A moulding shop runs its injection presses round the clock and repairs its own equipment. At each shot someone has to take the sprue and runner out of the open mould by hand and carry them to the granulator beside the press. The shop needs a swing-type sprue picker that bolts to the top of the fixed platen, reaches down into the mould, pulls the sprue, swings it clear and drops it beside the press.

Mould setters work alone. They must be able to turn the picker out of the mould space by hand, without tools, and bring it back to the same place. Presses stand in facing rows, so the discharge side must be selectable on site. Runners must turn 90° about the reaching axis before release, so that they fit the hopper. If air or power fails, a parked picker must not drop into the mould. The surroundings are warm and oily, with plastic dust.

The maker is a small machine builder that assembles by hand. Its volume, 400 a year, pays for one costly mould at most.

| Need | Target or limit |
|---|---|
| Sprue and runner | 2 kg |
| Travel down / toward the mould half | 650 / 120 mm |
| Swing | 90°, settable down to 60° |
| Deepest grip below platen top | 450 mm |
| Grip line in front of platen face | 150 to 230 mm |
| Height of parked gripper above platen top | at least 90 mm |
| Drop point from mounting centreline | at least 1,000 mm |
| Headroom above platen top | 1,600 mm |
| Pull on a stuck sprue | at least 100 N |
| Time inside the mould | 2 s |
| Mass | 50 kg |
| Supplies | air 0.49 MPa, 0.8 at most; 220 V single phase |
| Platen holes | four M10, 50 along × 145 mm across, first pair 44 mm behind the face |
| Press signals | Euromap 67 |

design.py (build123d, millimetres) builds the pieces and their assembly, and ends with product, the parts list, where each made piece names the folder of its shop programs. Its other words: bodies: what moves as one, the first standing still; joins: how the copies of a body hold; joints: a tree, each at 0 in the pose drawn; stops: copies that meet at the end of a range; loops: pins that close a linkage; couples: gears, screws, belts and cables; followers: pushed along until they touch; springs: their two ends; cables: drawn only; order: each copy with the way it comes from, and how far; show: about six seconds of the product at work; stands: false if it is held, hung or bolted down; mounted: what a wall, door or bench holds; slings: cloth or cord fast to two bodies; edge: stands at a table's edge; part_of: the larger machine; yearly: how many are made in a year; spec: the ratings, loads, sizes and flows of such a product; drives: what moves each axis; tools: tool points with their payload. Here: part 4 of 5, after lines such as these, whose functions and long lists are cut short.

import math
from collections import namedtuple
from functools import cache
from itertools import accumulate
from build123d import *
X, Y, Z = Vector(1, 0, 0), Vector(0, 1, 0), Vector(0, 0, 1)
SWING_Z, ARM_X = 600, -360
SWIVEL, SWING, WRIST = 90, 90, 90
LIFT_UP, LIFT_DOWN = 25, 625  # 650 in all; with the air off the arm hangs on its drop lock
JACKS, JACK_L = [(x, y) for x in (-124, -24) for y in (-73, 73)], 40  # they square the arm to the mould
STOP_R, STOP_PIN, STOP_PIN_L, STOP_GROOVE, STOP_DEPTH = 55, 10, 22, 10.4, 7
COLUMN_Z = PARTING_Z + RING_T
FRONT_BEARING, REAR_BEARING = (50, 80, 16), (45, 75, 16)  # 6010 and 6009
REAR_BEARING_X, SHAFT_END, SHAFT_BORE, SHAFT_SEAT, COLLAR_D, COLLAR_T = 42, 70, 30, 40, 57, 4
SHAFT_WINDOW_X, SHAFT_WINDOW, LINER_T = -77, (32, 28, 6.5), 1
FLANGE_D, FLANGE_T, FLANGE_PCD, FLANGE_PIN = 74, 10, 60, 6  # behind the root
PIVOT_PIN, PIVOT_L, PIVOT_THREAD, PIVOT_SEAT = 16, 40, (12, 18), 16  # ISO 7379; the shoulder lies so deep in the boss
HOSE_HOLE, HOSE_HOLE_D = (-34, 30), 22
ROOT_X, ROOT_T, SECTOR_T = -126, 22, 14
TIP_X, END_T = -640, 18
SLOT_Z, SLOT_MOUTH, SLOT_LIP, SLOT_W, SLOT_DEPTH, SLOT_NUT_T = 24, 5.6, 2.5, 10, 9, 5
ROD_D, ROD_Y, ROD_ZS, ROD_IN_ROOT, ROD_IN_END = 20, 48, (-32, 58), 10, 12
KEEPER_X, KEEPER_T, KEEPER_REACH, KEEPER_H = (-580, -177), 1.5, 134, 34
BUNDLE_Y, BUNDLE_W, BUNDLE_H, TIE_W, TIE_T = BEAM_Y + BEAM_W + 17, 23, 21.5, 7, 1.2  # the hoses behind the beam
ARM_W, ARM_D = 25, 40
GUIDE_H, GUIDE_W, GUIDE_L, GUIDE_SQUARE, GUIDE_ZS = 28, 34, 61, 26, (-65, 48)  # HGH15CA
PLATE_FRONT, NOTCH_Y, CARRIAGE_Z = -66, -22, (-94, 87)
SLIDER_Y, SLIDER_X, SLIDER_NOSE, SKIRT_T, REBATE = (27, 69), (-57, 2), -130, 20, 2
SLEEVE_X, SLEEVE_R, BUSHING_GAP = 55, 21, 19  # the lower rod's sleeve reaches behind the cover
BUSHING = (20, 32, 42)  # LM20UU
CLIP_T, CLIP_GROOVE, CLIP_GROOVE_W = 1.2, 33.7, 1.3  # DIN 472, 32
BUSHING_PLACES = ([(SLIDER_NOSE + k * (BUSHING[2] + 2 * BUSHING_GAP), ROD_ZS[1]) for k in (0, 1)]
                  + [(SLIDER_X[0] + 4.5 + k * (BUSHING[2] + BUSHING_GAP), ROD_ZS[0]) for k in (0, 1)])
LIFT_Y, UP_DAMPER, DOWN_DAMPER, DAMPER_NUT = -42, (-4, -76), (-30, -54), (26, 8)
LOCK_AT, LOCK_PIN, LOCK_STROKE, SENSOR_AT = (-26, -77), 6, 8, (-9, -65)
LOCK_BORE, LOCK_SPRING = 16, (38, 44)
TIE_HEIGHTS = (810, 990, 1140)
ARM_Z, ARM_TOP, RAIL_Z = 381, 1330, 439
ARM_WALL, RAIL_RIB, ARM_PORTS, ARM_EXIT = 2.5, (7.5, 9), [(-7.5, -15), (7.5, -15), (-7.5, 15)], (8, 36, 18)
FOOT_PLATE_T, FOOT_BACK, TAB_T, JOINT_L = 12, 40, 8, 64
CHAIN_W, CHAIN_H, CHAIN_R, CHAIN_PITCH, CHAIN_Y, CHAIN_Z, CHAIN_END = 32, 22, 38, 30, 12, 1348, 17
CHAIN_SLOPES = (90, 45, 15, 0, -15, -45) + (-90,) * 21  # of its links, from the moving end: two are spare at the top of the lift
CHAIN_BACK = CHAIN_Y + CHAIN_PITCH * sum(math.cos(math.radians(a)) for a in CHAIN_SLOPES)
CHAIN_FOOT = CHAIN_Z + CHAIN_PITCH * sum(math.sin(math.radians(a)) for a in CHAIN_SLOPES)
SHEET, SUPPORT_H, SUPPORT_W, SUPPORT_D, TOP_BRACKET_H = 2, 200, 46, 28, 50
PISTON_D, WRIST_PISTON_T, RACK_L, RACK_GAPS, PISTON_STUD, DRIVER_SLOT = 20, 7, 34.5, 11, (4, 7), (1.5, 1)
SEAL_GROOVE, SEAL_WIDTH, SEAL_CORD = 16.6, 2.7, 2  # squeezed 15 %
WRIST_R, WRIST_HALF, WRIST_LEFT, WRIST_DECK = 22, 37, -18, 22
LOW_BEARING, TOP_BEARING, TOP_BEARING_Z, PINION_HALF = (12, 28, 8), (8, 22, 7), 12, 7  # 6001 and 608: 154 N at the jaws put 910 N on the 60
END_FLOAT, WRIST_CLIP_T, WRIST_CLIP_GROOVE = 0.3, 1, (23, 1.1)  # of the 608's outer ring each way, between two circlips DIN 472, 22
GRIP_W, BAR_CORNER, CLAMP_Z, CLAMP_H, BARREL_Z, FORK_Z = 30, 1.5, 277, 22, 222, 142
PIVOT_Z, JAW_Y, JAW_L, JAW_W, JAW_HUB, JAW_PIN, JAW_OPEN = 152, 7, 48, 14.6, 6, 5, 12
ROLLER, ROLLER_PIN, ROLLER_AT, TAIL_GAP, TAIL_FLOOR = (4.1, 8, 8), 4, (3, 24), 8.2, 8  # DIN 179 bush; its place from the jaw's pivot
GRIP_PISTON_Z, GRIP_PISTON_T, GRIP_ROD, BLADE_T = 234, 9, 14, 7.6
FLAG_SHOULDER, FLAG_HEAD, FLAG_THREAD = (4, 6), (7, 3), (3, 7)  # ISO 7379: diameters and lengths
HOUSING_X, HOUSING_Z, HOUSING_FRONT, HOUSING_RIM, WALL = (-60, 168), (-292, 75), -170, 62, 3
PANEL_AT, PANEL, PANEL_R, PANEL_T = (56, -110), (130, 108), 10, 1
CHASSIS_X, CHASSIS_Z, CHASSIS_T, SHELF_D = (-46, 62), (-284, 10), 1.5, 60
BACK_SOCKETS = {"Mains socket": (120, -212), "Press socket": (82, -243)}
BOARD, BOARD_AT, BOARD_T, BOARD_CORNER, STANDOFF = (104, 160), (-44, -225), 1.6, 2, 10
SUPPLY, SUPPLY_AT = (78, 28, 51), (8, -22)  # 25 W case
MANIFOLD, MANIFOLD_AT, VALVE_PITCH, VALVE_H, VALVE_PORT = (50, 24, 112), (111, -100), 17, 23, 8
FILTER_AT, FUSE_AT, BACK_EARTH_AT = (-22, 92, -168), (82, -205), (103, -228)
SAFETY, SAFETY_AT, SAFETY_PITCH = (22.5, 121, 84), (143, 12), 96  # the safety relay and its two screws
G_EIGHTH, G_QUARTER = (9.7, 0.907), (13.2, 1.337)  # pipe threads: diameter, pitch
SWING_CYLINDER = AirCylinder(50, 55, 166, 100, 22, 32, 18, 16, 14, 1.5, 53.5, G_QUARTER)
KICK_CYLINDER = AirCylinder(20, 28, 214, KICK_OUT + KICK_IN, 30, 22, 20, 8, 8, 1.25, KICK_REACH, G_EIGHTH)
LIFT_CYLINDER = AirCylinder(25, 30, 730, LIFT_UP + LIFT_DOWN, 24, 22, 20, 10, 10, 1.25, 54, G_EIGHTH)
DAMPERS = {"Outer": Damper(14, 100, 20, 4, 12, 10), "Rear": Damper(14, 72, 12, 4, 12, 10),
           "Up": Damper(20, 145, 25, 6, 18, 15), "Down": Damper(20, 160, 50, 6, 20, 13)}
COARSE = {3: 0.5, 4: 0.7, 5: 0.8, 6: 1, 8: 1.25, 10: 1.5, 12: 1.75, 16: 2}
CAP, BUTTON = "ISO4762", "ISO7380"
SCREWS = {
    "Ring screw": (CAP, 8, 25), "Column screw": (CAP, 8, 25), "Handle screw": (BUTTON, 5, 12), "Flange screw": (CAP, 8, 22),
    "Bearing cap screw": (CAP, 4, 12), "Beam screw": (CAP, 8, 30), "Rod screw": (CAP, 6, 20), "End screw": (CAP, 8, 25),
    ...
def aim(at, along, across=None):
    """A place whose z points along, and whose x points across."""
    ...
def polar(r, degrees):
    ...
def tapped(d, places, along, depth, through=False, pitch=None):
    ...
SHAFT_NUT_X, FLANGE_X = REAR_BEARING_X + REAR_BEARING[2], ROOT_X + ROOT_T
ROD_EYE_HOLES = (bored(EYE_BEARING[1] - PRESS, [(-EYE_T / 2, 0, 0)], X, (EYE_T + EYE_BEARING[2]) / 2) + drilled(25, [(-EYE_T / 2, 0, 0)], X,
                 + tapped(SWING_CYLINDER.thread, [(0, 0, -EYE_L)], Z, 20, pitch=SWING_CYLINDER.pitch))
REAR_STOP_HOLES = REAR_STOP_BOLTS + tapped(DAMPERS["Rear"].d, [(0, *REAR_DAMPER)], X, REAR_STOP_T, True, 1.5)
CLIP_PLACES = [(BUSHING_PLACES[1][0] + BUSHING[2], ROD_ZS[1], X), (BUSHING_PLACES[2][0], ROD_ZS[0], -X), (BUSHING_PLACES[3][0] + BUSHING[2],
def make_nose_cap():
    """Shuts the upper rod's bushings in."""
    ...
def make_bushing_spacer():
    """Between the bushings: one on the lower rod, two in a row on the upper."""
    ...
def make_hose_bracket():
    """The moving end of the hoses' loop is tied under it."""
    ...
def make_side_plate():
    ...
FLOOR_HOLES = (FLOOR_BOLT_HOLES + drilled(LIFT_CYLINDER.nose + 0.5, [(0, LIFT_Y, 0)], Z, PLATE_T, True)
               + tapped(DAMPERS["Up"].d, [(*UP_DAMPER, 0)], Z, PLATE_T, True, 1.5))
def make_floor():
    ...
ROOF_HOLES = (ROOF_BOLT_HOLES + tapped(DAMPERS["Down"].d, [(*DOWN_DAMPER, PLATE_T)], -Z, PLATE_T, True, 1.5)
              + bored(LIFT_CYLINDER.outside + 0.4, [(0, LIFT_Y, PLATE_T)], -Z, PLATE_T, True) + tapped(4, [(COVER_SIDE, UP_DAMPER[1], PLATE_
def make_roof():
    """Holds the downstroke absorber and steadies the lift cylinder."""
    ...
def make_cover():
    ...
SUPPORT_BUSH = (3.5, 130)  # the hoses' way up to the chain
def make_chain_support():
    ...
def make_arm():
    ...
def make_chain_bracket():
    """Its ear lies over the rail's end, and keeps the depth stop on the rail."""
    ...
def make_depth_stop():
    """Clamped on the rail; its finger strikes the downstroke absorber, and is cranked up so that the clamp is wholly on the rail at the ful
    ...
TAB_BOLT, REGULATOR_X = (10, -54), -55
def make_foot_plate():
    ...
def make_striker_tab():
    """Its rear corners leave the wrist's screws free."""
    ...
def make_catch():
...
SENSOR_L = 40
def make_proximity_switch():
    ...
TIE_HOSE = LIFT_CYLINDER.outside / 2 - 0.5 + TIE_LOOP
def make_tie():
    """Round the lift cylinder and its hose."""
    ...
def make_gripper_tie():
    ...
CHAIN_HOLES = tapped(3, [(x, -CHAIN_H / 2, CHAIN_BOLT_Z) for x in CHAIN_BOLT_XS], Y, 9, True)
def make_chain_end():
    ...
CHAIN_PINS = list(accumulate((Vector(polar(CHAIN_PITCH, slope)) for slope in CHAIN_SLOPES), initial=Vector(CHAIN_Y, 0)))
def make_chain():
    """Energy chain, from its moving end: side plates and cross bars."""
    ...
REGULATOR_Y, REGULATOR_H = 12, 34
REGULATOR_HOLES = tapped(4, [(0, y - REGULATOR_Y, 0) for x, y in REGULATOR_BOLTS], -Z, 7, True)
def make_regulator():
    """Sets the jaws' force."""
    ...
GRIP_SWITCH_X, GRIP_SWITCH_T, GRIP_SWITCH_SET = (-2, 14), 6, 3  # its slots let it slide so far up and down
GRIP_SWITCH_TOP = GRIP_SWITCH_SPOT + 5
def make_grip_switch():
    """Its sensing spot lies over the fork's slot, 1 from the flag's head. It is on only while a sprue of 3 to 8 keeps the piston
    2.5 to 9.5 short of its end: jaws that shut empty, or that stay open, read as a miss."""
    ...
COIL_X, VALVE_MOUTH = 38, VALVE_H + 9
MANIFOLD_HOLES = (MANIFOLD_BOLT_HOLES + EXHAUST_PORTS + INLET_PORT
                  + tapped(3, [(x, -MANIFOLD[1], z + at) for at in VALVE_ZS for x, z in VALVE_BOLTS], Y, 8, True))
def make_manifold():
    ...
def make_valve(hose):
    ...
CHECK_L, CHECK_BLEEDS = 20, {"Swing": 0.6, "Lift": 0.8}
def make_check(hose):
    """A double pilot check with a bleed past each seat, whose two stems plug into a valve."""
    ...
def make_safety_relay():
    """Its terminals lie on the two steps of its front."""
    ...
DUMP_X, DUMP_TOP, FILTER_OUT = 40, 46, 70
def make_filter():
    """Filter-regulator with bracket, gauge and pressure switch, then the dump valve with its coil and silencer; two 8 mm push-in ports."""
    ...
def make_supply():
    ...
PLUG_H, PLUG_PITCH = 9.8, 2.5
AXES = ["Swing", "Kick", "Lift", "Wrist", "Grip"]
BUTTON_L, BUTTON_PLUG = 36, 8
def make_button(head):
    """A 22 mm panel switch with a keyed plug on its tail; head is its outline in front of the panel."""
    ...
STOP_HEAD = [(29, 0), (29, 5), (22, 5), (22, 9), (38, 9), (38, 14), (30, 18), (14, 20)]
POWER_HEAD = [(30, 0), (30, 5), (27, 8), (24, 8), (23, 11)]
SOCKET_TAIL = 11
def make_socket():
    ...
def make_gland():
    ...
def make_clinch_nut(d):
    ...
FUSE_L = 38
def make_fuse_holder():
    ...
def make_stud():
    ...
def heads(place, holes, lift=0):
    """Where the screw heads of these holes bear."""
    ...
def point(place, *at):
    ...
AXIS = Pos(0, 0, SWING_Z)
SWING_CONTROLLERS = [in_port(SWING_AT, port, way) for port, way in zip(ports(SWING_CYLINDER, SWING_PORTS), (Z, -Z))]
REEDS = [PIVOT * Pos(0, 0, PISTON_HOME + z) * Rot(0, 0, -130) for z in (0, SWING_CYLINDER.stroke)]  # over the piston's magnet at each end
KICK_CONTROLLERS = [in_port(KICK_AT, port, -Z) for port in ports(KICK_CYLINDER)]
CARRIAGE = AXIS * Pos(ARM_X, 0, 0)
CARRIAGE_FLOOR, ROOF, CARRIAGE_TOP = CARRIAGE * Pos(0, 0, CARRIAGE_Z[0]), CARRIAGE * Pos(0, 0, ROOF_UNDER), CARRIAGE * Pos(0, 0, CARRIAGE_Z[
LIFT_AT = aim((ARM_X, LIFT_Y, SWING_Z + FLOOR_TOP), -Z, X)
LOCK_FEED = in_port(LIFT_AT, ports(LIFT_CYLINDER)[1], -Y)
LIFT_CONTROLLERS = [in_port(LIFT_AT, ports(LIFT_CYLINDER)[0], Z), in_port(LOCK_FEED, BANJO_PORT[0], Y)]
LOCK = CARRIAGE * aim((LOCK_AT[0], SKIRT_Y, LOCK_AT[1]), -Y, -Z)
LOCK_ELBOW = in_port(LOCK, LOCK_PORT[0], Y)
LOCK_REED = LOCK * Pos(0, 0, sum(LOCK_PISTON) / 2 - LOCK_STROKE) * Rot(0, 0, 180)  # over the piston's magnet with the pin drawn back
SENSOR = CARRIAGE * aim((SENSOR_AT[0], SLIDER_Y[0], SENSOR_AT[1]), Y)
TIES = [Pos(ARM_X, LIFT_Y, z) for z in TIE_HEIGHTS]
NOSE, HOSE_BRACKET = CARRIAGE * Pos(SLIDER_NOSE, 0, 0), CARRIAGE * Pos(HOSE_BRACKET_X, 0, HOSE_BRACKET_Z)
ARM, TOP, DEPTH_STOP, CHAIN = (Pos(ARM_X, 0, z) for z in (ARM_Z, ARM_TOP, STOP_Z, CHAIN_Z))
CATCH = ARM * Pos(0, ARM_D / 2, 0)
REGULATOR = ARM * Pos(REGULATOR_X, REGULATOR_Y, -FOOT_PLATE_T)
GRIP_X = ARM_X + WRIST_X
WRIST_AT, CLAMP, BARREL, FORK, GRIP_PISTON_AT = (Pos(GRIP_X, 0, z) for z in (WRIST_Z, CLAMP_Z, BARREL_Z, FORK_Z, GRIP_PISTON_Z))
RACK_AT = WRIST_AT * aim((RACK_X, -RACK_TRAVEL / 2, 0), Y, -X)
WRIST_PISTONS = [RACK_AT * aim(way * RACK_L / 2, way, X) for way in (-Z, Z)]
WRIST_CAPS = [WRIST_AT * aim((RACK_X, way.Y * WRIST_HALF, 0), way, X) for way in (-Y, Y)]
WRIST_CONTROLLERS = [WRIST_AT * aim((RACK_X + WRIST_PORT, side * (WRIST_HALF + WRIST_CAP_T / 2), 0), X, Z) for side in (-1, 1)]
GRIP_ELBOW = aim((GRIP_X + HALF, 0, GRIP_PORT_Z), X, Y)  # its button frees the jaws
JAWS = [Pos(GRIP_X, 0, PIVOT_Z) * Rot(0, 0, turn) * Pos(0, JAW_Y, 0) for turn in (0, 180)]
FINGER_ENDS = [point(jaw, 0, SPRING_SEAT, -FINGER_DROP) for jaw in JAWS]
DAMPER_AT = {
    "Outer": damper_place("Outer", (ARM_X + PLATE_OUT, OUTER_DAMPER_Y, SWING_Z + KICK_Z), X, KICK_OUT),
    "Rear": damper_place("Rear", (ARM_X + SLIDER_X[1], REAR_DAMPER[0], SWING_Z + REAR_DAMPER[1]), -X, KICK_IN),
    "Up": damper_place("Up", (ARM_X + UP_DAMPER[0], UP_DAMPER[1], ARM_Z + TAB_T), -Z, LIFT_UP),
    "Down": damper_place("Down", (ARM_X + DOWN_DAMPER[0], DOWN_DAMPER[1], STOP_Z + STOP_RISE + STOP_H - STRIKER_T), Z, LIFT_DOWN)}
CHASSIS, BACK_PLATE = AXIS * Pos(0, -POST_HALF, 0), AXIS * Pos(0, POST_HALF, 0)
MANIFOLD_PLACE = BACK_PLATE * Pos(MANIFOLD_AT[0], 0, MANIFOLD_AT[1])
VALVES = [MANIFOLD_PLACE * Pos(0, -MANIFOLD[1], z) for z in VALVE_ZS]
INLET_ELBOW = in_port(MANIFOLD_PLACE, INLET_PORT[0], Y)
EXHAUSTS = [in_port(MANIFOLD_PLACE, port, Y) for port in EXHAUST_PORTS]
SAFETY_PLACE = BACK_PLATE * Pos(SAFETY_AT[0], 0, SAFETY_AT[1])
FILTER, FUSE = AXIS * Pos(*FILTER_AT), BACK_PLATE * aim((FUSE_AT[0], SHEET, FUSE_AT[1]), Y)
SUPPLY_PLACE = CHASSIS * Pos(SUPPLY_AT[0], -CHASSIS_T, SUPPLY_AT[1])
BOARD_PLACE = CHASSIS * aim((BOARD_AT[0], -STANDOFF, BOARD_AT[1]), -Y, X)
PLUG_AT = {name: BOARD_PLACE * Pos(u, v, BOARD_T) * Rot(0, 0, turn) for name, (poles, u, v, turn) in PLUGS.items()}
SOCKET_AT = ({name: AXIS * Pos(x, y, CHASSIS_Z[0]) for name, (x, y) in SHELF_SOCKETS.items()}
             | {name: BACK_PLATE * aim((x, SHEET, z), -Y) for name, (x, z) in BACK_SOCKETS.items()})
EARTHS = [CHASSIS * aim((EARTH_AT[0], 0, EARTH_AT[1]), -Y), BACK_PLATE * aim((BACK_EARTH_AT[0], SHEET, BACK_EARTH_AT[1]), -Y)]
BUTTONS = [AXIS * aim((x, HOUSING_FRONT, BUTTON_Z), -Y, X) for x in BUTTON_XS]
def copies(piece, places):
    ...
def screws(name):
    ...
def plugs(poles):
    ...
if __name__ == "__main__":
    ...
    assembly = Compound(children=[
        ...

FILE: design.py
        *copies(make_circlip(28, CLIP_GROOVE, CLIP_T), [CARRIAGE * aim((x, ROD_Y, z), way, Y) for x, z, way in CLIP_PLACES]),  # Circlip
        *copies(make_bushing_spacer(), [CARRIAGE * aim((BUSHING_PLACES[b][0] + BUSHING[2] + k * BUSHING_GAP, ROD_Y, BUSHING_PLACES[b][1]), X) for b, k in ((2, 0), (0, 0), (0, 1))]),  # Bushing spacer
        NOSE * make_nose_cap(),  # Nose cap-1
        HOSE_BRACKET * make_hose_bracket(),  # Hose bracket-1
        CARRIAGE * make_side_plate(),  # Side plate-1
        *copies(make_guide_block(), [CARRIAGE * Pos(0, 0, z) for z in GUIDE_ZS]),  # Guide block
        CARRIAGE_FLOOR * make_floor(),  # Carriage floor-1
        ROOF * make_roof(),  # Carriage roof-1
        CARRIAGE_TOP * make_cover(),  # Carriage cover-1
        CARRIAGE_TOP * make_chain_support(),  # Chain support-1
        LIFT_AT * make_barrel(LIFT_CYLINDER),  # Lift barrel-1
        LIFT_AT * Pos(0, 0, LIFT_UP) * make_piston_rod(LIFT_CYLINDER),  # Lift rod-1
        ARM * Pos(0, LIFT_Y, TAB_T + JOINT_L) * make_nut(10, 16, 5),  # Lift rod nut-1
        LOCK_FEED * make_lock_feed(),  # Lock feed-1
        *copies(make_elbow(LIFT_CONTROLLER), LIFT_CONTROLLERS),  # Lift speed controller
        *copies(make_tie(), TIES),  # Hose tie
        DAMPER_AT["Up"] * make_damper(DAMPERS["Up"]),  # Up absorber-1
        DAMPER_AT["Up"] * make_damper_rod(DAMPERS["Up"]),  # Up plunger-1
        DAMPER_AT["Up"] * make_damper_cap(DAMPERS["Up"]),  # Up cap-1
        DAMPER_AT["Down"] * make_damper(DAMPERS["Down"]),  # Down absorber-1
        DAMPER_AT["Down"] * make_damper_rod(DAMPERS["Down"]),  # Down plunger-1
        DAMPER_AT["Down"] * make_damper_cap(DAMPERS["Down"]),  # Down cap-1
        *copies(make_nut(20, *DAMPER_NUT), [CARRIAGE_FLOOR * Pos(*UP_DAMPER, -DAMPER_NUT[1]), CARRIAGE_TOP * Pos(*DOWN_DAMPER)]),  # Lift absorber nut
        LOCK * make_lock_barrel(),  # Lock barrel-1
        LOCK * Rot(0, 0, 90) * make_lock_pin(),  # Lock pin-1
        LOCK_REED * make_band(LOCK_D),  # Lock band-1
        LOCK_ELBOW * make_elbow(SMALL_CONTROLLER, False),  # Elbow-1
        SENSOR * make_proximity_switch(),  # Arm-up switch-1
        SENSOR * Pos(0, 0, SKIRT_T) * make_nut(8, 13, 4),  # Switch nut-1
        ARM * make_arm(),  # Arm-1
        *copies(make_hose_bush(), [ARM * aim((ARM_W / 2, *ARM_EXIT[:2]), -X), CARRIAGE_TOP * aim((*SUPPORT_BUSH, SHEET), -Z)]),  # Hose bush
        Pos(ARM_X, 0, RAIL_Z) * make_rail(),  # Rail-1
        DEPTH_STOP * make_depth_stop(),  # Depth stop-1
        TOP * make_chain_bracket(),  # Chain bracket-1
        CHAIN * make_chain(),  # Energy chain-1
        *copies(make_chain_end(), [Pos(ARM_X, CHAIN_BACK, CHAIN_FOOT) * Rot(0, 0, 180), CHAIN * Pos(0, CHAIN_Y, 0)]),  # Chain end
        ARM * make_foot_plate(),  # Foot plate-1
        ARM * make_striker_tab(),  # Striker tab-1
        ARM * Pos(0, LIFT_Y, TAB_T) * make_floating_joint(),  # Floating joint-1
        CATCH * make_catch(),  # Lock catch-1
        REGULATOR * make_regulator(),  # Grip regulator-1
        WRIST_AT * make_wrist_body(),  # Wrist body-1
        *copies(make_wrist_cap(), WRIST_CAPS),  # Wrist cap
        RACK_AT * make_rack(),  # Rack-1
        *copies(make_wrist_piston(), WRIST_PISTONS),  # Wrist piston
        *copies(make_seal(SEAL_BORE), [c * Pos(0, 0, sum(WRIST_CAP_GROOVE[1:]) / 2) for c in WRIST_CAPS]),  # Cap seal
        *copies(make_seal(SEAL_BORE), [p * Pos(0, 0, WRIST_PISTON_T / 2) for p in WRIST_PISTONS]),  # Piston seal
        *copies(make_elbow(SMALL_CONTROLLER), WRIST_CONTROLLERS),  # Wrist speed controller
        WRIST_AT * Rot(0, 0, -WRIST / 2) * make_pinion_shaft(),  # Pinion shaft-1
        WRIST_AT * Pos(0, 0, -WRIST_R) * make_inner_ring(LOW_BEARING),  # Low inner ring-1
        WRIST_AT * Pos(0, 0, -WRIST_R) * make_outer_ring(LOW_BEARING),  # Low outer ring-1
        WRIST_AT * Pos(0, 0, TOP_BEARING_Z) * make_inner_ring(TOP_BEARING),  # Top inner ring-1
        WRIST_AT * Pos(0, 0, TOP_BEARING_Z) * make_outer_ring(TOP_BEARING),  # Top outer ring-1
        *copies(make_circlip(18, WRIST_CLIP_GROOVE[0], WRIST_CLIP_T), [WRIST_AT * aim(at, way, X) for at, way in WRIST_CLIP_PLACES]),  # Wrist circlip
        WRIST_AT * Pos(0, 0, -WRIST_R) * make_retainer(),  # Retainer-1
        CLAMP * make_gripper_clamp(),  # Gripper clamp-1
        heads(CLAMP, KEEP_HOLE)[0] * make_set_screw(4, KEEP_HOLE[0].depth),  # Keep screw-1
        BARREL * make_gripper_barrel(),  # Gripper barrel-1
        GRIP_ELBOW * make_elbow(SMALL_CONTROLLER),  # Release elbow-1
        CLAMP * Pos(0, 0, -5) * make_gripper_tie(),  # Gripper tie-1
        FORK * make_gripper_fork(),  # Gripper fork-1
        FORK * make_grip_switch(),  # Grip switch-1
        GRIP_PISTON_AT * make_gripper_piston(),  # Gripper piston-1
        heads(GRIP_PISTON_AT, FLAG_HOLE)[0] * make_flag(),  # Grip flag-1
        GRIP_PISTON_AT * Pos(0, 0, -SPRING_L) * make_jaw_spring(),  # Jaw spring-1
        GRIP_PISTON_AT * Pos(0, 0, GRIP_PISTON_T / 2) * make_seal(GRIP_SEAL_BORE),  # Gripper seal-1
        *copies(make_jaw(), JAWS),  # Jaw
        *copies(make_dowel(JAW_PIN, GRIP_W), [j * aim((-HALF, 0, 0), X) for j in JAWS]),  # Jaw pin
        *copies(make_ring(*ROLLER), [j * aim((-ROLLER[2] / 2, *ROLLER_AT), X) for j in JAWS]),  # Roller
        *copies(make_dowel(ROLLER_PIN, 14), [j * aim((-7, *ROLLER_AT), X) for j in JAWS]),  # Roller pin
        aim(FINGER_ENDS[0], -Y) * make_finger_spring(),  # Finger spring-1
        BACK_PLATE * make_back_plate(),  # Back plate-1
        *copies(make_clinch_nut(4), [BACK_PLATE * aim(h.at + h.along * SHEET, h.along) for h in PLATE_NUT_HOLES]),  # Plate nut
        FUSE * make_fuse_holder(),  # Fuse holder-1
        FUSE * Pos(0, 0, -SHEET - 4) * make_ring(12, 17, 4),  # Fuse nut-1
        MANIFOLD_PLACE * make_manifold(),  # Manifold-1
        VALVES[0] * make_valve(6),  # Swing valve-1
        VALVES[1] * make_valve(6),  # Kick valve-1
        VALVES[2] * make_valve(8),  # Lift valve-1
        VALVES[3] * make_valve(4),  # Tool valve-1
        VALVES[4] * make_valve(4),  # Grip valve-1
        VALVES[0] * make_check(6),  # Swing check-1
        VALVES[2] * make_check(8),  # Lift check-1
        VALVES[4] * aim((VALVE_PORT, -VALVE_MOUTH, 0), -Y) * make_port_plug(),  # Port plug-1
        *copies(make_elbow(EXHAUST_ELBOW, False), EXHAUSTS),  # Exhaust elbow
        *copies(make_silencer(), [e * aim((EXHAUST_ELBOW.reach, 0, EXHAUST_ELBOW.high), X) for e in EXHAUSTS]),  # Silencer
        INLET_ELBOW * make_elbow(SUPPLY_ELBOW, False),  # Inlet elbow-1
        SAFETY_PLACE * make_safety_relay(),  # Safety relay-1
        FILTER * make_filter(),  # Filter regulator-1
        CHASSIS * make_chassis(),  # Chassis-1
        *copies(make_ring(3, 4.2, STANDOFF), [CHASSIS * aim((x, 0, z), -Y) for x, z in STANDOFF_PLACES]),  # Standoff
        *copies(make_clinch_nut(3), [CHASSIS * aim((x, 0, z), Y) for x, z in CLINCH_PLACES]),  # Clinch nut
        *copies(make_stud(), EARTHS),  # Earth stud
        *copies(make_nut(4, 7, 3.2), [stud * Pos(0, 0, t) for stud, t in zip(EARTHS, (CHASSIS_T, SHEET))]),  # Earth nut
        SOCKET_AT["Mains socket"] * make_socket(),  # Mains socket-1
        SOCKET_AT["Press socket"] * make_socket(),  # Press socket-1
        SOCKET_AT["Pendant socket"] * make_socket(),  # Pendant socket-1
        *copies(make_ring(16, 20, 4), [SOCKET_AT[n] * Pos(0, 0, SHEET) for n in BACK_SOCKETS] + [SOCKET_AT["Pendant socket"] * Pos(0, 0, CHASSIS_T)]),  # Socket nut
        SOCKET_AT["Gland"] * Rot(180, 0, 0) * make_gland(),  # Gland-1
        SOCKET_AT["Gland"] * Pos(0, 0, CHASSIS_T) * make_ring(12, 17, 4),  # Gland nut-1
        SUPPLY_PLACE * make_supply(),  # Power supply-1
        BOARD_PLACE * make_board(),  # Relay board-1
        *plugs(2),  # Two-pole plug
        *plugs(3),  # Three-pole plug
        *plugs(4),  # Four-pole plug
        *plugs(8),  # Eight-pole plug
        *plugs(10),  # Ten-pole plug
        *plugs(12),  # Twelve-pole plug
        *plugs(14),  # Fourteen-pole plug
        AXIS * make_housing(),  # Housing-1
        AXIS * aim((PANEL_AT[0], HOUSING_FRONT + PANEL_T, PANEL_AT[1]), -Y, X) * make_panel(),  # Panel-1
        BUTTONS[0] * make_button(STOP_HEAD),  # Stop button-1
        BUTTONS[1] * make_button(POWER_HEAD),  # Power switch-1
        *copies(make_ring(22, 29, 5), [b * Pos(0, 0, -PANEL_T - WALL - 5) for b in BUTTONS]),  # Button nut
        *screws("Ring screw"),  # Ring screw
        *screws("Column screw"),  # Column screw
        *screws("Handle screw"),  # Handle screw
        *screws("Bearing cap screw"),  # Bearing cap screw
        *screws("Flange screw"),  # Flange screw
        *screws("Beam screw"),  # Beam screw
        *screws("Rod screw"),  # Rod screw
        *screws("End screw"),  # End screw
        *screws("Rod clamp screw"),  # Rod clamp screw
        *screws("Bracket screw"),  # Bracket screw
        *screws("Rear stop screw"),  # Rear stop screw
        *screws("Keeper screw"),  # Keeper screw
        *screws("Side plate screw"),  # Side plate screw
        *screws("Guide screw"),  # Guide screw
        *screws("Floor screw"),  # Floor screw
        *screws("Roof screw"),  # Roof screw
        *screws("Cover screw"),  # Cover screw
        *screws("Support screw"),  # Support screw
        *screws("Chain screw"),  # Chain screw
        *screws("Rail screw"),  # Rail screw
        *screws("Foot screw"),  # Foot screw
        *screws("Top screw"),  # Top screw
        *screws("Stop screw"),  # Stop screw
        *screws("Tab screw"),  # Tab screw
        *screws("Catch screw"),  # Catch screw
        *screws("Regulator screw"),  # Regulator screw
        *screws("Wrist screw"),  # Wrist screw
        *screws("Wrist cap screw"),  # Wrist cap screw
        *screws("Retainer screw"),  # Retainer screw
        *screws("Clamp screw"),  # Clamp screw
        *screws("Barrel screw"),  # Barrel screw
        *screws("Fork screw"),  # Fork screw
        *screws("Accessory screw"),  # Accessory screw
        *screws("Nose cap screw"),  # Nose cap screw
        *screws("Hose bracket screw"),  # Hose bracket screw
        *screws("Grip switch screw"),  # Grip switch screw
        *screws("Back plate screw"),  # Back plate screw
        *screws("Chassis screw"),  # Chassis screw
        *screws("Manifold screw"),  # Manifold screw
        *screws("Valve screw"),  # Valve screw
        *screws("Safety relay screw"),  # Safety relay screw
        *screws("Filter screw"),  # Filter screw
        *screws("Supply screw"),  # Supply screw
        *screws("Board screw"),  # Board screw
        *screws("Housing screw"),  # Housing screw
    ])


# ---------------------------------------------------------------- Hoses and leads

def cable(d, finish, *route, bend=3.3):
    """A hose or lead along straight runs, bent at three diameters and more. A body's name holds for the corners after it."""
    corners, body = [], None
    for item in route:
        if isinstance(item, str):
            body = item
        else:
            corners.append((body, Vector(item)))
    ways = [(b - a).normalized() for (_, a), (_, b) in zip(corners, corners[1:])]
    through = [(*corners[0], ways[0])]
    for (body, corner), before, after in zip(corners[1:], ways, ways[1:]):
        reach = bend * d * math.tan(math.radians(before.get_angle(after)) / 2)
        through += [(body, corner - before * reach, before), (body, corner + after * reach, after)]
    through.append((*corners[-1], ways[-1]))
    through = [p for p, before in zip(through, [None] + through) if not before or (p[1] - before[1]).dot(p[2]) > 1]
    return {"d": d, "finish": finish, "through": [[body, list(at), list(way)] for body, at, way in through]}


HOSE, THIN_HOSE, LEAD = "black plastic", "light grey plastic", "black rubber"
LOW_LEG, HIGH_LEG, LOOP_X = SWING_Z - 29, SWING_Z + 39, -470
SLOTS = {"kick 1": (-7, -6.5), "kick 2": (0, -6.5), "lock": (6, -6.5), "wrist 1": (-9, 0), "wrist 2": (-4.5, 0), "grip": (0, 0),
         "gripped": (4.5, 0), "arm up": (9, 0), "lift 1": (-4.3, 7.2), "lift 2": (4.3, 7.2)}  # y and z in the hollow shaft
IN_CHAIN = {"wrist 1": (1, 10), "wrist 2": (6, 10), "grip": (1, 14.7), "gripped": (6, 14.7)}  # x and y in the arm


def from_valve(station, port, y):
    x, mouth, z = point(VALVES[station], (-VALVE_PORT, VALVE_PORT)[port], -VALVE_MOUTH - CHECK_L * (AXES[station] in CHECK_BLEEDS), 0)
    return ["column", (x, mouth + 8, z), (x, y, z)]


def from_plug(name, y=-102, side=Vector()):
    x, top, z = point(PLUG_AT[name], 0, 0, PLUG_H) + side * PLUG_PITCH / 2
    return ["column", (x, top, z), (x, y, z)]


def through_shaft(name, x, y):
    """Up inside the housing, through the hollow shaft, and out of its window to the back of the beam."""
    dy, dz = SLOTS[name]
    z, out, back = SWING_Z + dz, SHAFT_WINDOW_X - 3 + dy - dz / 7, BUNDLE_Y + dy
    return [(x, y, z), (x, dy, z), (SHAFT_END, dy, z), "beam", (out, dy, z), (out, back, z), (ROOT_X - 2, back, z), (ROOT_X - 42, back, LOW_LEG + dz)]


def to_carriage(name, x):
    """The rolling loop that takes up the kick."""
    dy, dz = SLOTS[name]
    return [(LOOP_X + dz, BUNDLE_Y + dy, LOW_LEG + dz), "carriage", (LOOP_X + dz, BUNDLE_Y + dy, HIGH_LEG - dz), (ARM_X + x, BUNDLE_Y + dy, HIGH_LEG - dz)]


def through_chain(name, out_y, out_z):
    """Up the energy chain, down inside the arm, and out above its foot."""
    x, y = IN_CHAIN[name]
    inward, foot = y - CHAIN_Y, SWING_Z + CARRIAGE_Z[1]
    turns = [(pin, (a + b) / 2, (a - b) / 2) for pin, a, b in zip(CHAIN_PINS[1:], CHAIN_SLOPES, CHAIN_SLOPES[1:]) if a != b]
    bend = [pin + Vector(polar(inward / math.cos(math.radians(half)), slope - 90)) for pin, slope, half in turns[::-1]]
    rise = [(SUPPORT_BUSH[1] - inward, foot - 8), (SUPPORT_BUSH[1] - inward, foot + 8), (CHAIN_BACK - inward, CHAIN_FOOT - CHAIN_END - 6)]
    return [*to_carriage(name, x), *[(ARM_X + x, u, v) for u, v in rise], "arm", *[(ARM_X + x, p.X, CHAIN_Z + p.Y) for p in bend],
            (ARM_X + x, y, ARM_Z + 90), (ARM_X + x, out_y, ARM_Z + out_z)]


def into(fitting, elbow, lead):
    """The last straight run into a push-in fitting."""
    return [point(fitting, elbow.reach + lead, 0, elbow.high), point(fitting, elbow.reach - 6, 0, elbow.high)]


def air(name, d, station, port, y, *rest):
    start = from_valve(station, port, y)
    return cable(d, HOSE if d > 4 else THIN_HOSE, *start, *through_shaft(name, start[-1][0], y), *rest)


def round_tip(name, dy):
    y, z = BUNDLE_Y + SLOTS[name][0], LOW_LEG + SLOTS[name][1]
    return [(KEEPER_X[0] - 14 - dy, y, z), (TIP_X + 26 - dy, y - 10, SWING_Z - 60), (TIP_X - dy, 20, SWING_Z - 72), (TIP_X - 10 - dy, 2 - dy, SWING_Z - 20),
            (TIP_X - 190 - dy, -22 - dy, SWING_Z - 30), (TIP_X - 166 - dy, 36 + dy, SWING_Z - 24)]


def out_of_column(x, dy, dz):
    """Down inside the column and out of its grommet."""
    y, z = HOSE_HOLE[0] + dy, COLUMN_Z + HOSE_HOLE[1] + dz
    return [(x, dy, COLUMN_Z + 165 + dz), (x, y, COLUMN_Z + 90), (x, y, z)]


def to_coil(station, side):
    x, y, z = point(VALVES[station], side * COIL_X, -VALVE_MOUTH, 0)
    return cable(3, LEAD, *from_plug(AXES[station], side=Z * -2 * side), (x, -102, z), (x, y, z))


def to_reed(name, reed, dy, dz, *past):
    x, y, z = point(reed, REED_R, 0, -REED_L / 2)
    return cable(3, LEAD, *from_plug(name, -110), (80, -110, COLUMN_Z + 165 + dz), (80, dy, COLUMN_Z + 165 + dz), *out_of_column(-20, dy, dz),
                 (-72, HOSE_HOLE[0] + dy, COLUMN_Z + HOSE_HOLE[1] + dz), "swing barrel", *past, point(reed, REED_R + 8, 8, -44), point(reed, REED_R, 0, -24), (x, y, z))


def to_button(button, x):
    """The last straight run into the plug on a panel switch."""
    return [point(button, x, 0, -BUTTON_L - BUTTON_PLUG - lead) for lead in (20, 0)]


OVER_ROD, PORT_XS = SWING_Z + 86, (MANIFOLD_AT[0] - VALVE_PORT, MANIFOLD_AT[0] + VALVE_PORT)
GLAND_X, GLAND_Y, SHELF_Z = SOCKET_AT["Gland"].position
MAINS, PRESS_TAIL, PENDANT_TAIL = (point(SOCKET_AT[f"{name} socket"], 0, 0, SOCKET_TAIL) for name in ("Mains", "Press", "Pendant"))
FUSE_BACK, EARTH_TIPS = point(FUSE, 0, 0, -FUSE_L), [point(stud, 0, 0, 10) for stud in EARTHS]
TERMINALS = [point(SUPPLY_PLACE, SUPPLY[0] / 2 - 7, -16, z) for z in (16, -12)]
SAFETY_STEP = point(SAFETY_PLACE, 0, 20 - SAFETY[1], 8 - SAFETY[2] / 2)
FEED_MOUTH, LOCK_MOUTH = into(LOCK_FEED, LOCK_BANJO, 0)[1], into(LOCK_ELBOW, SMALL_CONTROLLER, 0)[1]
LOCK_REED_TAIL = point(LOCK_REED, (LOCK_D + REED_H) / 2, 0, -REED_L / 2)

# Air: 0.49 MPa (0.8 at most) -> filter-regulator and pressure switch -> soft-start dump valve -> 8 mm hose -> manifold, which exhausts through the
#   back plate. Its five 5/3 valves feed the lift cylinder by 8 mm hoses, the swing and kick cylinders by 6 mm, and the wrist and, through the grip
#   regulator, the gripper by 4 mm; the grip valve's second port is plugged. A valve stays switched at the end of its stroke, and so makes up leaks.
#   With the coils off, swing, kick, lift and wrist are open to exhaust. The pilot checks of swing and lift first stop them, and their bleeds empty
#   both sides within 10 s: nothing stays charged, and an arm that isn't locked sinks at 0.2 m/s and 20 degrees a second at most. The swing's check
#   also keeps the lift's draw from draining it. Only the grip valve shuts its ports, so that the jaws keep their load; the button on the gripper's
#   elbow frees them. After a stop the controller fills each cylinder through the soft start before it moves it.
#   The drop lock is fed from under the lift's piston: it lets go only of an arm that the air already carries, and shuts before the arm sinks.
# 220 V, 0.2 A: mains socket -> 2 A fuse in the live core -> two-pole power switch -> power supply; earth on a stud each of back plate and chassis.
# 24 V, 1.1 A: power supply -> relay board J1. 5 V, 0.1 A: the board's regulator, for its controller and the pendant's RS-485 link.
# Stop circuit, in two channels that the safety relay tests against each other and against 24 V: stop button -> pendant's stop -> press's stop ->
#   press's gate. The relay pulls in only on the pendant's reset key. Its force-guided output, and then the pressure switch (opens below 0.40 MPa,
#   where the swing gives 50 N m and its rated load asks 47), feed the rail VS, 0.2 A, of all coils and permits. Without VS the valves centre and the
#   dump valve vents the manifold. Two more contacts each of the stop button and the pendant's stop lie in the press's two stop channels (Euromap 67).
# Outputs: ten 0.4 W valve coils and the dump valve, each by a transistor; permits K1 to K3 (mould close, mould open, ejector); buzzer.
#   K4 (mould area free) is in series with K1, and only the arm-up switch or the swing's end reed pulls it in, without the controller.
# Inputs, through optocouplers: swing home and end reeds, the drop lock's reed (no downstroke until the pin is back), grip switch (a broken lead
#   reads as a miss), arm-up switch, the safety relay's output, VS, K4's read-back, and the press's potential-free contacts for mould open and
#   automatic, which the board feeds with 24 V.
# The leads to the stop button and the power switch lie in loops, so that the housing can be drawn off and set aside.
CABLES = [
    cable(8, "blue plastic", "column", point(FILTER, FILTER_OUT - 10, 0, 0), (AIR_INLET[0], FILTER_AT[1], SWING_Z + AIR_INLET[1]), into(INLET_ELBOW, SUPPLY_ELBOW, 0)[1]),
    cable(6, HOSE, *from_valve(0, 0, -40), (PORT_XS[0], -40, COLUMN_Z + 169), (PORT_XS[0], 4, COLUMN_Z + 169), *out_of_column(-26, 4, 3), (-66, HOSE_HOLE[0] + 4, COLUMN_Z + HOSE_HOLE[1] + 3),
          "swing barrel", (-78, -96, COLUMN_Z + 42), (-84, -92, COLUMN_Z + 125), *into(SWING_CONTROLLERS[0], SWING_CONTROLLER, 45)),
    cable(6, HOSE, *from_valve(0, 1, -48), (PORT_XS[1], -48, COLUMN_Z + 162), (PORT_XS[1], -3, COLUMN_Z + 162), *out_of_column(-18, -3, -3), (-70, HOSE_HOLE[0] - 3, COLUMN_Z + HOSE_HOLE[1] - 3),
          "swing barrel", (-100, -62, COLUMN_Z + 45), (-98, -64, COLUMN_Z + 110), *into(SWING_CONTROLLERS[1], SWING_CONTROLLER, 18)),

    air("kick 1", 6, 1, 0, -76, *round_tip("kick 1", 0), *into(KICK_CONTROLLERS[0], KICK_CONTROLLER, 18)),
    air("kick 2", 6, 1, 1, -76, *round_tip("kick 2", 7), (TIP_X - 104, 2, SWING_Z + 22), (TIP_X + 30, 4, SWING_Z + 38), *into(KICK_CONTROLLERS[1], KICK_CONTROLLER, 18)),
    air("lift 1", 8, 2, 0, -66, *to_carriage("lift 1", 34), (ARM_X + 34, BUNDLE_Y + SLOTS["lift 1"][0], OVER_ROD), (ARM_X + 31, LIFT_Y, OVER_ROD), (ARM_X + 28, LIFT_Y, OVER_ROD + 60),
        (ARM_X + TIE_HOSE, LIFT_Y, TIE_HEIGHTS[0] - 18), (ARM_X + TIE_HOSE, LIFT_Y, TIE_HEIGHTS[-1] + 15), *into(LIFT_CONTROLLERS[0], LIFT_CONTROLLER, 10)),
    air("lift 2", 8, 2, 1, -66, *to_carriage("lift 2", 43), (ARM_X + 43, BUNDLE_Y + SLOTS["lift 2"][0], OVER_ROD), (ARM_X + 43, LIFT_Y - 20, OVER_ROD),
        (ARM_X + 43, LIFT_Y - 20, SWING_Z + 10), *into(LIFT_CONTROLLERS[1], LIFT_CONTROLLER, 12)),
    air("wrist 1", 4, 3, 0, -54, *through_chain("wrist 1", 5.5, 32), (ARM_X + 36, 5.5, ARM_Z + 32), *into(WRIST_CONTROLLERS[0], SMALL_CONTROLLER, 26)),
    air("wrist 2", 4, 3, 1, -54, *through_chain("wrist 2", 5.5, 36), (ARM_X + 41, 5.5, ARM_Z + 36), *into(WRIST_CONTROLLERS[1], SMALL_CONTROLLER, 22)),
    air("grip", 4, 4, 0, -44, *through_chain("grip", 10.5, 32), (ARM_X + 30, 10.5, ARM_Z + 32), (ARM_X + 30, 68, ARM_Z + 10), (ARM_X + REGULATOR_X, 68, ARM_Z - 28), point(REGULATOR, 0, 8, -16)),
    cable(4, THIN_HOSE, "arm", point(REGULATOR, 0, 0, 6 - REGULATOR_H), point(REGULATOR, 0, 0, -62), (ARM_X - 25, 62, CLAMP_Z + 8), "gripper", *into(GRIP_ELBOW, SMALL_CONTROLLER, 34)),
    cable(4, THIN_HOSE, "carriage", FEED_MOUTH, FEED_MOUTH + Y * 24, (FEED_MOUTH.X, LOCK_MOUTH.Y, LOCK_MOUTH.Z), LOCK_MOUTH),
    cable(3, LEAD, *from_plug("Lock", -94), (82, -94, SWING_Z - 40), (82, SLOTS["lock"][0], SWING_Z - 40), *through_shaft("lock", 82, 0)[1:],
          *to_carriage("lock", -10), (ARM_X - 10, BUNDLE_Y + 34, HIGH_LEG - 20), (LOCK_REED_TAIL.X, BUNDLE_Y + 30, LOCK_REED_TAIL.Z), LOCK_REED_TAIL),
    cable(3, LEAD, *from_plug("Arm up", -94), (88, -94, PLUG_AT["Arm up"].position.Z), *through_shaft("arm up", 88, -94), *to_carriage("arm up", 0), (ARM_X, BUNDLE_Y + 36, HIGH_LEG - 20),
          (ARM_X + SENSOR_AT[0], BUNDLE_Y + 34, SWING_Z + SENSOR_AT[1]), point(SENSOR, 0, 0, SENSOR_L)),
    cable(3, LEAD, *from_plug("Gripped", -94), (94, -94, PLUG_AT["Gripped"].position.Z), *through_shaft("gripped", 94, -94), *through_chain("gripped", 10.5, 36),
          (ARM_X + 46, 10.5, ARM_Z + 36), (ARM_X + 52, 0, CLAMP_Z + 22), "gripper", (GRIP_X + HALF + 2.3, -9, CLAMP_Z + 8), (GRIP_X + HALF + 2.3, -9, BARREL_Z + 24),
          (GRIP_X + 19, -19, BARREL_Z + 6), *[point(FORK, 10, -HALF - GRIP_SWITCH_T / 2, GRIP_SWITCH_TOP + lead) for lead in (14, 0)]),
    *[to_coil(station, side) for station in range(len(AXES)) for side in (1, -1)],
    to_reed("Swing home", REEDS[0], 3.5, -4.5), to_reed("Swing end", REEDS[1], -4, 4.5, point(REEDS[0], REED_R + 14, 4, -46)),
    cable(4, LEAD, *from_plug("Air", -120), (GLAND_X, -116, SHELF_Z + 60), (GLAND_X, GLAND_Y, SHELF_Z + 25), (GLAND_X, GLAND_Y, SHELF_Z - 44), (16, -104, SHELF_Z - 72),
          (74, -90, SHELF_Z - 72), (106, -56, SHELF_Z - 50), (104, 10, SHELF_Z - 12), (84, 90, SHELF_Z + 14), point(FILTER, 0, 29, -80), point(FILTER, 0, 29, -19), bend=9),
    cable(3, LEAD, "column", *[point(FILTER, *p) for p in ((19, 29, 0), (DUMP_X, 29, 0), (DUMP_X, 29, DUMP_TOP - 12), (DUMP_X, 11, DUMP_TOP - 12))]),
    cable(5, LEAD, *from_plug("Pendant", PENDANT_TAIL.Y), PENDANT_TAIL + Z * 18, PENDANT_TAIL),
    cable(5, LEAD, *from_plug("Press stop", -118), (PRESS_TAIL.X - 3, -118, PRESS_TAIL.Z), PRESS_TAIL - X * 3),
    cable(5, LEAD, *from_plug("Press", -130), (-10, -130, SHELF_Z + 60), (PRESS_TAIL.X + 3, -130, PRESS_TAIL.Z), PRESS_TAIL + X * 3),
    cable(5, LEAD, *from_plug("Safety", -128), (130, -128, SWING_Z - 140), (SAFETY_STEP.X - 12, -122, SAFETY_STEP.Z - 40), (SAFETY_STEP.X, -100, SAFETY_STEP.Z), SAFETY_STEP),
    cable(4, LEAD, "column", MAINS, (MAINS.X, 2, MAINS.Z), (FUSE_BACK.X + 3, 2, FUSE_BACK.Z), FUSE_BACK + X * 3),
    cable(4, LEAD, "column", FUSE_BACK - X * 3, *[(x, y, SWING_Z + z) for x, y, z in ((79, -135, FUSE_AT[1]), (146, -135, -160), (146, -135, 0), (116, -135, 0), (116, -106, -60))],
          *to_button(BUTTONS[1], 4)),
    cable(4, LEAD, "column", *to_button(BUTTONS[1], -4)[::-1], *[(x, y, SWING_Z + z) for x, y, z in ((88, -106, 35), (-35, -106, 35), (-35, -112, -15))],
          (TERMINALS[0].X, -112, TERMINALS[0].Z), TERMINALS[0]),
    cable(5, LEAD, *from_plug("Stop", -142), *[(x, y, SWING_Z + z) for x, y, z in ((-35, -142, -150), (-35, -138, 0), (18, -138, 0), (20, -106, -50))], *to_button(BUTTONS[0], 0)),
    cable(2.5, "green plastic", "column", MAINS + X * 4, MAINS + Vector(4, -15, 0), EARTH_TIPS[1] - Y * 18, EARTH_TIPS[1]),
    cable(2.5, "green plastic", "column", EARTH_TIPS[1], EARTH_TIPS[1] - Y * 138, EARTH_TIPS[0] - Y * 16, EARTH_TIPS[0]),
    *[cable(1.8, colour, *from_plug("Power", side=X * s), TERMINALS[1] + Vector(3 * s, -24, 0), TERMINALS[1] + X * 3 * s) for colour, s in (("red plastic", 1), ("black plastic", -1))],
]


# ---------------------------------------------------------------- Product

def made(folder, material, finish, **more):
    return {"folder": folder, "material": material, "finish": finish, **more}


def bought(name, finish, grams, material="steel C45", threads=()):
    return {"bought": name, "finish": finish, "material": material, "grams": grams, **({"threads": list(threads)} if threads else {})}


def male(d, pitch, z0, z1):
    return [{"male": True, "d": d, "pitch": pitch, "from": [0, 0, z0], "to": [0, 0, z1]}]


def female(holes):
    return [{"male": False, "d": h.d, "pitch": h.pitch, "from": list(h.at), "to": list(h.at + h.along * h.depth)} for h in holes if h.kind == "tap"]


def nut_thread(d, pitch, height):
    return female(tapped(d, [(0, 0, 0)], Z, height, True, pitch))


def cylinder_pair(name, c, grams, extras="", angle=0, by_nose=True):
    unit = f"air cylinder, bore {c.bore}, stroke {c.stroke}, double acting{extras}"
    return {f"{name} barrel": bought(unit, "bright aluminium", grams[0], ALUMINIUM, female(ports(c, angle)) + male(c.nose, 1.5, 0, c.nose_l) * by_nose),
            f"{name} rod": bought(unit, "chrome", grams[1], threads=male(c.thread, c.pitch, c.reach - rod_thread(c), c.reach))}


def absorber(name, grams, colour):
    a = DAMPERS[name]
    unit = f"shock absorber M{a.d} x 1.5, stroke {a.stroke}, spring return"
    return {f"{name} absorber": bought(unit, "blackened steel", grams, threads=male(a.d, 1.5, -a.length, 0)),
            f"{name} plunger": bought(unit, "chrome", round(0.0062 * a.rod ** 2 * (a.stroke + 18))), f"{name} cap": bought(unit, colour, 3, "acetal (POM)")}


def elbow(name, e, grams):
    return bought(name, "white plastic", grams, "brass C360", male(e.thread, e.pitch, -4.5, 0))


def bearing(name, code, grams=None):
    if not grams:
        return {f"{name} {ring} ring": {"bought": f"BEARING {code}"} for ring in ("inner", "outer")}
    return {f"{name} {ring} ring": bought(f"ball bearing {code}-2RS", finish, part, "bearing steel 100Cr6") for ring, finish, part in zip(("inner", "outer"), ("steel", "blackened steel"), grams)}


ALUMINIUM, SHEET_ALUMINIUM, PROFILE, CASTING, STEEL = "aluminium 6061-T6", "aluminium 5052-H32", "aluminium 6063-T6", "aluminium A356", "steel C45"
CHAIN_KIT = f"energy chain 15 x 26, R{CHAIN_R}, pitch {CHAIN_PITCH}, {len(CHAIN_SLOPES)} links with end pieces"
LOCK_UNIT = f"air cylinder, bore {LOCK_BORE}, stroke {LOCK_STROKE}, spring extend {LOCK_SPRING[0]} to {LOCK_SPRING[1]} N, with magnet and pull ring"
VALVE_UNIT, GRIP_VALVE_UNIT = (f"5/3 {centre}-centre solenoid valve, two coils 24 V 0.4 W, common pilot exhaust" for centre in ("exhaust", "closed"))
WHITE, GREEN, SATIN, GREY = "#eeecec paint", "#2f9c86", "aluminium", "#8d9296 anodised aluminium"

PIECES = {
    "Pedestal": made("pedestal", CASTING, WHITE),
    "Lower ring": made("lower_ring", STEEL, "blackened steel"),
    "Upper ring": made("upper_ring", STEEL, "blackened steel"),
    "Clamp nut": made("clamp_nut", STEEL, "blackened steel"),
    "Column": made("column", CASTING, WHITE),
    "Swing shaft": made("swing_shaft", STEEL, "chrome", threads=male(REAR_BEARING[0], 1.5, SHAFT_NUT_X - 1, SHAFT_END)),
    "Spacer": made("spacer", "structural steel S355", "steel"),
    "Bearing cap": made("bearing_cap", ALUMINIUM, SATIN),
    "Rod eye": made("rod_eye", ALUMINIUM, SATIN, threads=female(ROD_EYE_HOLES)),
    "Crank pin": made("crank_pin", STEEL, "blackened steel"),
    "Root": made("root", ALUMINIUM, GREY),
    "Beam": made("beam", PROFILE, SATIN),
    "Guide rod": made("guide_rod", "hardened shaft steel", "chrome"),
    "End plate": made("end_plate", ALUMINIUM, f"{GREEN} paint"),
    "Kick bracket": made("kick_bracket", ALUMINIUM, SATIN),
    "Rear stop": made("rear_stop", ALUMINIUM, GREY, threads=female(REAR_STOP_HOLES)),
    "Hose keeper": made("hose_keeper", SHEET_ALUMINIUM, SATIN),
    "Hose bracket": made("hose_bracket", SHEET_ALUMINIUM, SATIN),
    "Nose cap": made("nose_cap", "mild steel S235", "blackened steel"),
    "Bushing spacer": made("bushing_spacer", ALUMINIUM, SATIN),
    "Slider": made("slider", ALUMINIUM, SATIN),
    "Side plate": made("side_plate", ALUMINIUM, SATIN),
    "Carriage floor": made("carriage_floor", ALUMINIUM, SATIN, threads=female(FLOOR_HOLES)),
    "Carriage roof": made("carriage_roof", ALUMINIUM, SATIN, threads=female(ROOF_HOLES)),
    "Carriage cover": made("carriage_cover", "stainless steel 304", "stainless steel"),
    "Chain support": made("chain_support", "steel DC01", f"{GREEN} paint"),
    "Arm": made("arm", PROFILE, SATIN),
    "Depth stop": made("depth_stop", ALUMINIUM, GREY),
    "Chain bracket": made("chain_bracket", "steel DC01", f"{GREEN} paint"),
    "Foot plate": made("foot_plate", ALUMINIUM, SATIN),
    "Striker tab": made("striker_tab", "mild steel S235", "blackened steel"),
    "Lock catch": made("lock_catch", "mild steel S235", "zinc steel"),
    "Wrist body": made("wrist_body", ALUMINIUM, SATIN),
    "Wrist cap": made("wrist_cap", ALUMINIUM, GREY),
    "Rack": made("rack", "alloy steel 42CrMo4", "steel", threads=female(RACK_HOLES)),
    "Wrist piston": made("wrist_piston", "brass C360", "brass", threads=male(PISTON_STUD[0], COARSE[PISTON_STUD[0]], -PISTON_STUD[1], STUD_RELIEF[1])),
    "Pinion shaft": made("pinion_shaft", "alloy steel 42CrMo4", "steel"),
    "Retainer": made("retainer", "mild steel S235", "zinc steel"),
    "Gripper clamp": made("gripper_clamp", ALUMINIUM, GREY),
    "Gripper barrel": made("gripper_barrel", ALUMINIUM, SATIN),
    "Gripper fork": made("gripper_fork", ALUMINIUM, SATIN),
    "Gripper piston": made("gripper_piston", "stainless steel 420", "stainless steel", threads=female(FLAG_HOLE)),
    "Jaw spring": made("jaw_spring", "spring steel", "steel"),
    "Finger spring": made("finger_spring", "spring steel", "steel"),
    "Jaw": made("jaw", "alloy steel 42CrMo4", "nickel"),
    "Back plate": made("back_plate", "galvanised steel DX51D", "zinc steel"),
    "Chassis": made("chassis", "galvanised steel DX51D", "zinc steel"),
    "Relay board": made("relay_board", "FR4", "green"),
    "Housing": made("housing", "ABS V0", f"{GREEN} plastic"),
    "Panel": made("panel", "acrylic", "black plastic"),
    **{name: {"bought": f"{standard} M{d}x{length}", **({"finish": "blackened steel"} if standard == CAP else {})} for name, (standard, d, length) in SCREWS.items()},
    "Jack screw": {"bought": f"ISO4026 M10x{JACK_L}", "finish": "blackened steel"}, "Jack nut": {"bought": "ISO4032 M10"},
    "Lock washer": {"bought": "ISO7089 M16"}, "Crank washer": bought("thick washer DIN 6340 for M12", "blackened steel", 32),
    "Swivel stop pin": {"bought": f"ISO2338 {STOP_PIN}x{STOP_PIN_L}"}, "Nut pin": {"bought": "ISO2338 5x12"}, "Flange pin": {"bought": f"ISO2338 {FLANGE_PIN}x16"},
    "Roller pin": bought(f"hardened dowel ISO 8734, {ROLLER_PIN} x 14", "steel", 1.4, "bearing steel 100Cr6"),
    "Jaw pin": bought(f"hardened dowel ISO 8734, {JAW_PIN} x {GRIP_W}", "steel", 4.6, "bearing steel 100Cr6"),
    "Roller": bought("hardened bush DIN 179, 4.1 x 8 x 8", "steel", 2.3, "bearing steel 100Cr6"), "Keep screw": {"bought": "ISO4026 M4x10"},
    "Swing rod nut": {"bought": "ISO4035 M14x1.5"}, "Lift rod nut": {"bought": "ISO4035 M10x1.25"},
    "Eye nut": {"bought": "ISO4035 M10"}, "Crank nut": {"bought": "ISO4032 M12"},
    "Kick nut": {"bought": "ISO4035 M8", "finish": "brass"}, "Switch nut": {"bought": "ISO4035 M8x1"}, "Earth nut": {"bought": "ISO4032 M4"},
    "Kick absorber nut": {"bought": "ISO4035 M14x1.5", "finish": "blackened steel"},
    "Lift absorber nut": bought(f"absorber lock nut M20 x 1.5, {DAMPER_NUT[0]} across flats", "blackened steel", 17, threads=nut_thread(20, 1.5, DAMPER_NUT[1])),
    "Standoff": {"bought": f"STANDOFF M3x{STANDOFF}"}, "Clinch nut": {"bought": "CLINCH M3"}, "Plate nut": {"bought": "CLINCH M4"},
    "Earth stud": {"bought": "STUD M4x10"}, "Gland": {"bought": "GLAND M12", "finish": "black plastic"},
    "Cap seal": {"bought": f"ORING {SEAL_BORE}x{SEAL_CORD}"}, "Piston seal": {"bought": f"ORING {SEAL_BORE}x{SEAL_CORD}"},
    "Gripper seal": {"bought": f"ORING {GRIP_SEAL_BORE}x{SEAL_CORD}"},
    **bearing("Front", 6010, (90, 170)), **bearing("Rear", 6009, (85, 160)), **bearing("Eye", 6200), **bearing("Low", 6001), **bearing("Top", 608),
    "Lock screw": bought("ratchet lever screw M16 x 50", "blackened steel", 150, threads=male(16, 2, 0, 50) + female(LOCK_SCREW_HOLE)),
    "Lock handle": bought("ratchet lever handle 125", "black paint", 170, "zinc"),
    "Index body": bought("index plunger M12 x 1.5 with pull ring, spring return", "blackened steel", 22, threads=male(12, 1.5, 0, 14)),
    "Index pin": bought("index plunger M12 x 1.5 with pull ring, spring return", "steel", 16),
    "Grommet": bought("rubber grommet 22", "black rubber", 3, "rubber"),
    "Window liner": bought("rubber edging strip, 110 long", "black rubber", 2, "rubber"),
    "Shaft nut": bought("lock nut KM9, M45 x 1.5", "steel", 120, threads=nut_thread(REAR_BEARING[0], 1.5, 10)),
    "Hose bush": bought("panel bushing 18", "black plastic", 1, "PA6"),
    "Pivot screw": bought(f"shoulder screw ISO 7379, {PIVOT_PIN} x {PIVOT_L}, M{PIVOT_THREAD[0]}", "blackened steel", 112, threads=male(PIVOT_THREAD[0], COARSE[PIVOT_THREAD[0]], -PIVOT_THREAD[1], 0)),
    "Grip flag": bought(f"shoulder screw ISO 7379, {FLAG_SHOULDER[0]} x {FLAG_SHOULDER[1]}, M{FLAG_THREAD[0]}", "blackened steel", 2, threads=male(FLAG_THREAD[0], COARSE[FLAG_THREAD[0]], -FLAG_THREAD[1], 0)),
    "Eye bolt": bought("eye bolt DIN 580 M8", "zinc steel", 60, threads=male(8, 1.25, -13, 0)),
    **cylinder_pair("Swing", SWING_CYLINDER, (880, 450), ", with magnet, adjustable air cushions and a spring-applied end lock at home", SWING_PORTS, by_nose=False),
    **cylinder_pair("Kick", KICK_CYLINDER, (230, 100)),
    **cylinder_pair("Lift", LIFT_CYLINDER, (560, 500)),
    "Nose nut": bought("cylinder nose nut M22 x 1.5", "zinc steel", 20, threads=nut_thread(KICK_CYLINDER.nose, 1.5, 7)),
    **absorber("Outer", 95, "red plastic"), **absorber("Rear", 70, "red plastic"), **absorber("Up", 260, "red plastic"), **absorber("Down", 290, "orange plastic"),
    "Swing speed controller": elbow("speed controller G1/4, 6 mm hose", SWING_CONTROLLER, 32),
    "Kick speed controller": elbow("speed controller G1/8, 6 mm hose", KICK_CONTROLLER, 20),
    "Lift speed controller": elbow("speed controller G1/8, 8 mm hose", LIFT_CONTROLLER, 23),
    "Wrist speed controller": elbow("speed controller M5, 4 mm hose", SMALL_CONTROLLER, 8),
    "Elbow": elbow("push-in elbow M5, 4 mm hose", SMALL_CONTROLLER, 5),
    "Inlet elbow": elbow("push-in elbow G1/4, 8 mm hose", SUPPLY_ELBOW, 22),
    "Release elbow": elbow("push-in elbow M5 with a button that releases trapped air, 4 mm hose", SMALL_CONTROLLER, 8),
    "Exhaust elbow": elbow("push-in elbow G1/8, 8 mm hose", EXHAUST_ELBOW, 16),
    "Lock feed": bought("stacking banjo G1/8 with a 4 mm push-in branch", "white plastic", 12, "brass C360", male(*G_EIGHTH, -4.5, 0) + female(BANJO_PORT)),
    "Silencer": bought("plug-in silencer, 8 mm stem", "white plastic", 3, "HDPE"),
    "Reed switch": bought("reed switch 24 V", "black plastic", 5, "PA6"),
    "Switch band": {**bought("band clip for a 54 mm barrel", "stainless steel", 5, "stainless steel 304"), "flexible": True},
    "Lock band": {**bought(f"band clip for a {LOCK_D} mm barrel", "stainless steel", 3, "stainless steel 304"), "flexible": True},
    "Slot nut": bought("slot nut M5", "zinc steel", 2, threads=nut_thread(5, 0.8, SLOT_NUT_T)),
    "Ball bushing": bought("linear ball bushing LM20UU", "steel", 87, "bearing steel 100Cr6"),
    "Circlip": {**bought("circlip DIN 472, 32 x 1.2", "blackened steel", 2, "spring steel"), "flexible": True},
    "Wrist circlip": {**bought("circlip DIN 472, 22 x 1", "blackened steel", 1, "spring steel"), "flexible": True},
    "Rail": bought("linear rail HGR15", "#6f6a64 steel", 1290, "bearing steel 100Cr6"),
    "Guide block": bought("linear ball block HGH15CA", "steel", 180, "bearing steel 100Cr6", female(GUIDE_BLOCK_HOLES)),
    "Floating joint": bought("floating joint M10 x 1.25 to M8", "blackened steel", 120, threads=female(JOINT_HOLE) + male(8, 1.25, -19, 0)),
    "Kick joint": bought("short floating joint M8", "nickel", 45, threads=female(KICK_JOINT_HOLE) + male(8, 1.25, -10, 0)),
    "Lock barrel": bought(LOCK_UNIT, SATIN, 40, ALUMINIUM, male(12, 1, 0, SKIRT_T - 2) + female(LOCK_PORT)),
    "Lock pin": bought(LOCK_UNIT, "chrome", 20),
    "Arm-up switch": bought("inductive proximity switch M8, flush, 24 V 200 mA, 3 mm, NPN", "nickel", 14, "brass C360", male(8, 1, 0, SENSOR_L - 5)),
    "Hose tie": bought("cable tie 7 mm", "black plastic", 2, "PA6"), "Bundle tie": bought("cable tie 7 mm", "black plastic", 2, "PA6"),
    "Gripper tie": bought("cable tie 4 mm", "black plastic", 1, "PA6"),
    "Energy chain": {**bought(CHAIN_KIT, "#232226 plastic", 260, "PA6-GF30"), "flexible": True},
    "Chain end": bought(CHAIN_KIT, "#232226 plastic", 10, "PA6-GF30", female(CHAIN_HOLES)),
    "Grip regulator": bought("miniature pressure regulator with return check valve, 4 mm hose", SATIN, 45, ALUMINIUM, female(REGULATOR_HOLES)),
    "Grip switch": bought("flat inductive switch 24 V, flush, 2 mm, three wires, NPN, normally open", "black plastic", 10, "PBT-GF30"),
    "Manifold": bought("valve manifold, 5 stations", SATIN, 300, ALUMINIUM, female(MANIFOLD_HOLES)),
    "Swing valve": bought(f"{VALVE_UNIT}, 6 mm ports", "#d9d6cf plastic", 110, ALUMINIUM),
    "Kick valve": bought(f"{VALVE_UNIT}, 6 mm ports", "#d9d6cf plastic", 110, ALUMINIUM),
    "Lift valve": bought(f"{VALVE_UNIT}, 8 mm ports", "#d9d6cf plastic", 115, ALUMINIUM),
    "Port plug": bought("push-in blanking plug, 4 mm", "white plastic", 1, "acetal (POM)"),
    "Tool valve": bought(f"{VALVE_UNIT}, 4 mm ports", "#d9d6cf plastic", 110, ALUMINIUM),
    "Grip valve": bought(f"{GRIP_VALVE_UNIT}, 4 mm ports", "#d9d6cf plastic", 110, ALUMINIUM),
    **{f"{axis} check": bought(f"plug-in double pilot check valve with {bleed} mm bleeds", SATIN, 30, ALUMINIUM) for axis, bleed in CHECK_BLEEDS.items()},
    "Safety relay": bought("safety relay 24 V 2 W, two pulse-tested channels, monitored reset, force-guided contacts 6 A", "yellow plastic", 190, "PA6"),
    "Filter regulator": bought("filter-regulator G1/4 with gauge, pressure switch and soft-start dump valve 24 V 0.4 W", "light grey paint", 640, ALUMINIUM),
    "Mains socket": bought("panel plug M16, 3 poles, 250 V 5 A", "black plastic", 18, "PBT-GF30", male(16, 1, 0, 8)),
    "Press socket": bought("panel socket M16, 24 poles", "black plastic", 20, "PBT-GF30", male(16, 1, 0, 8)),
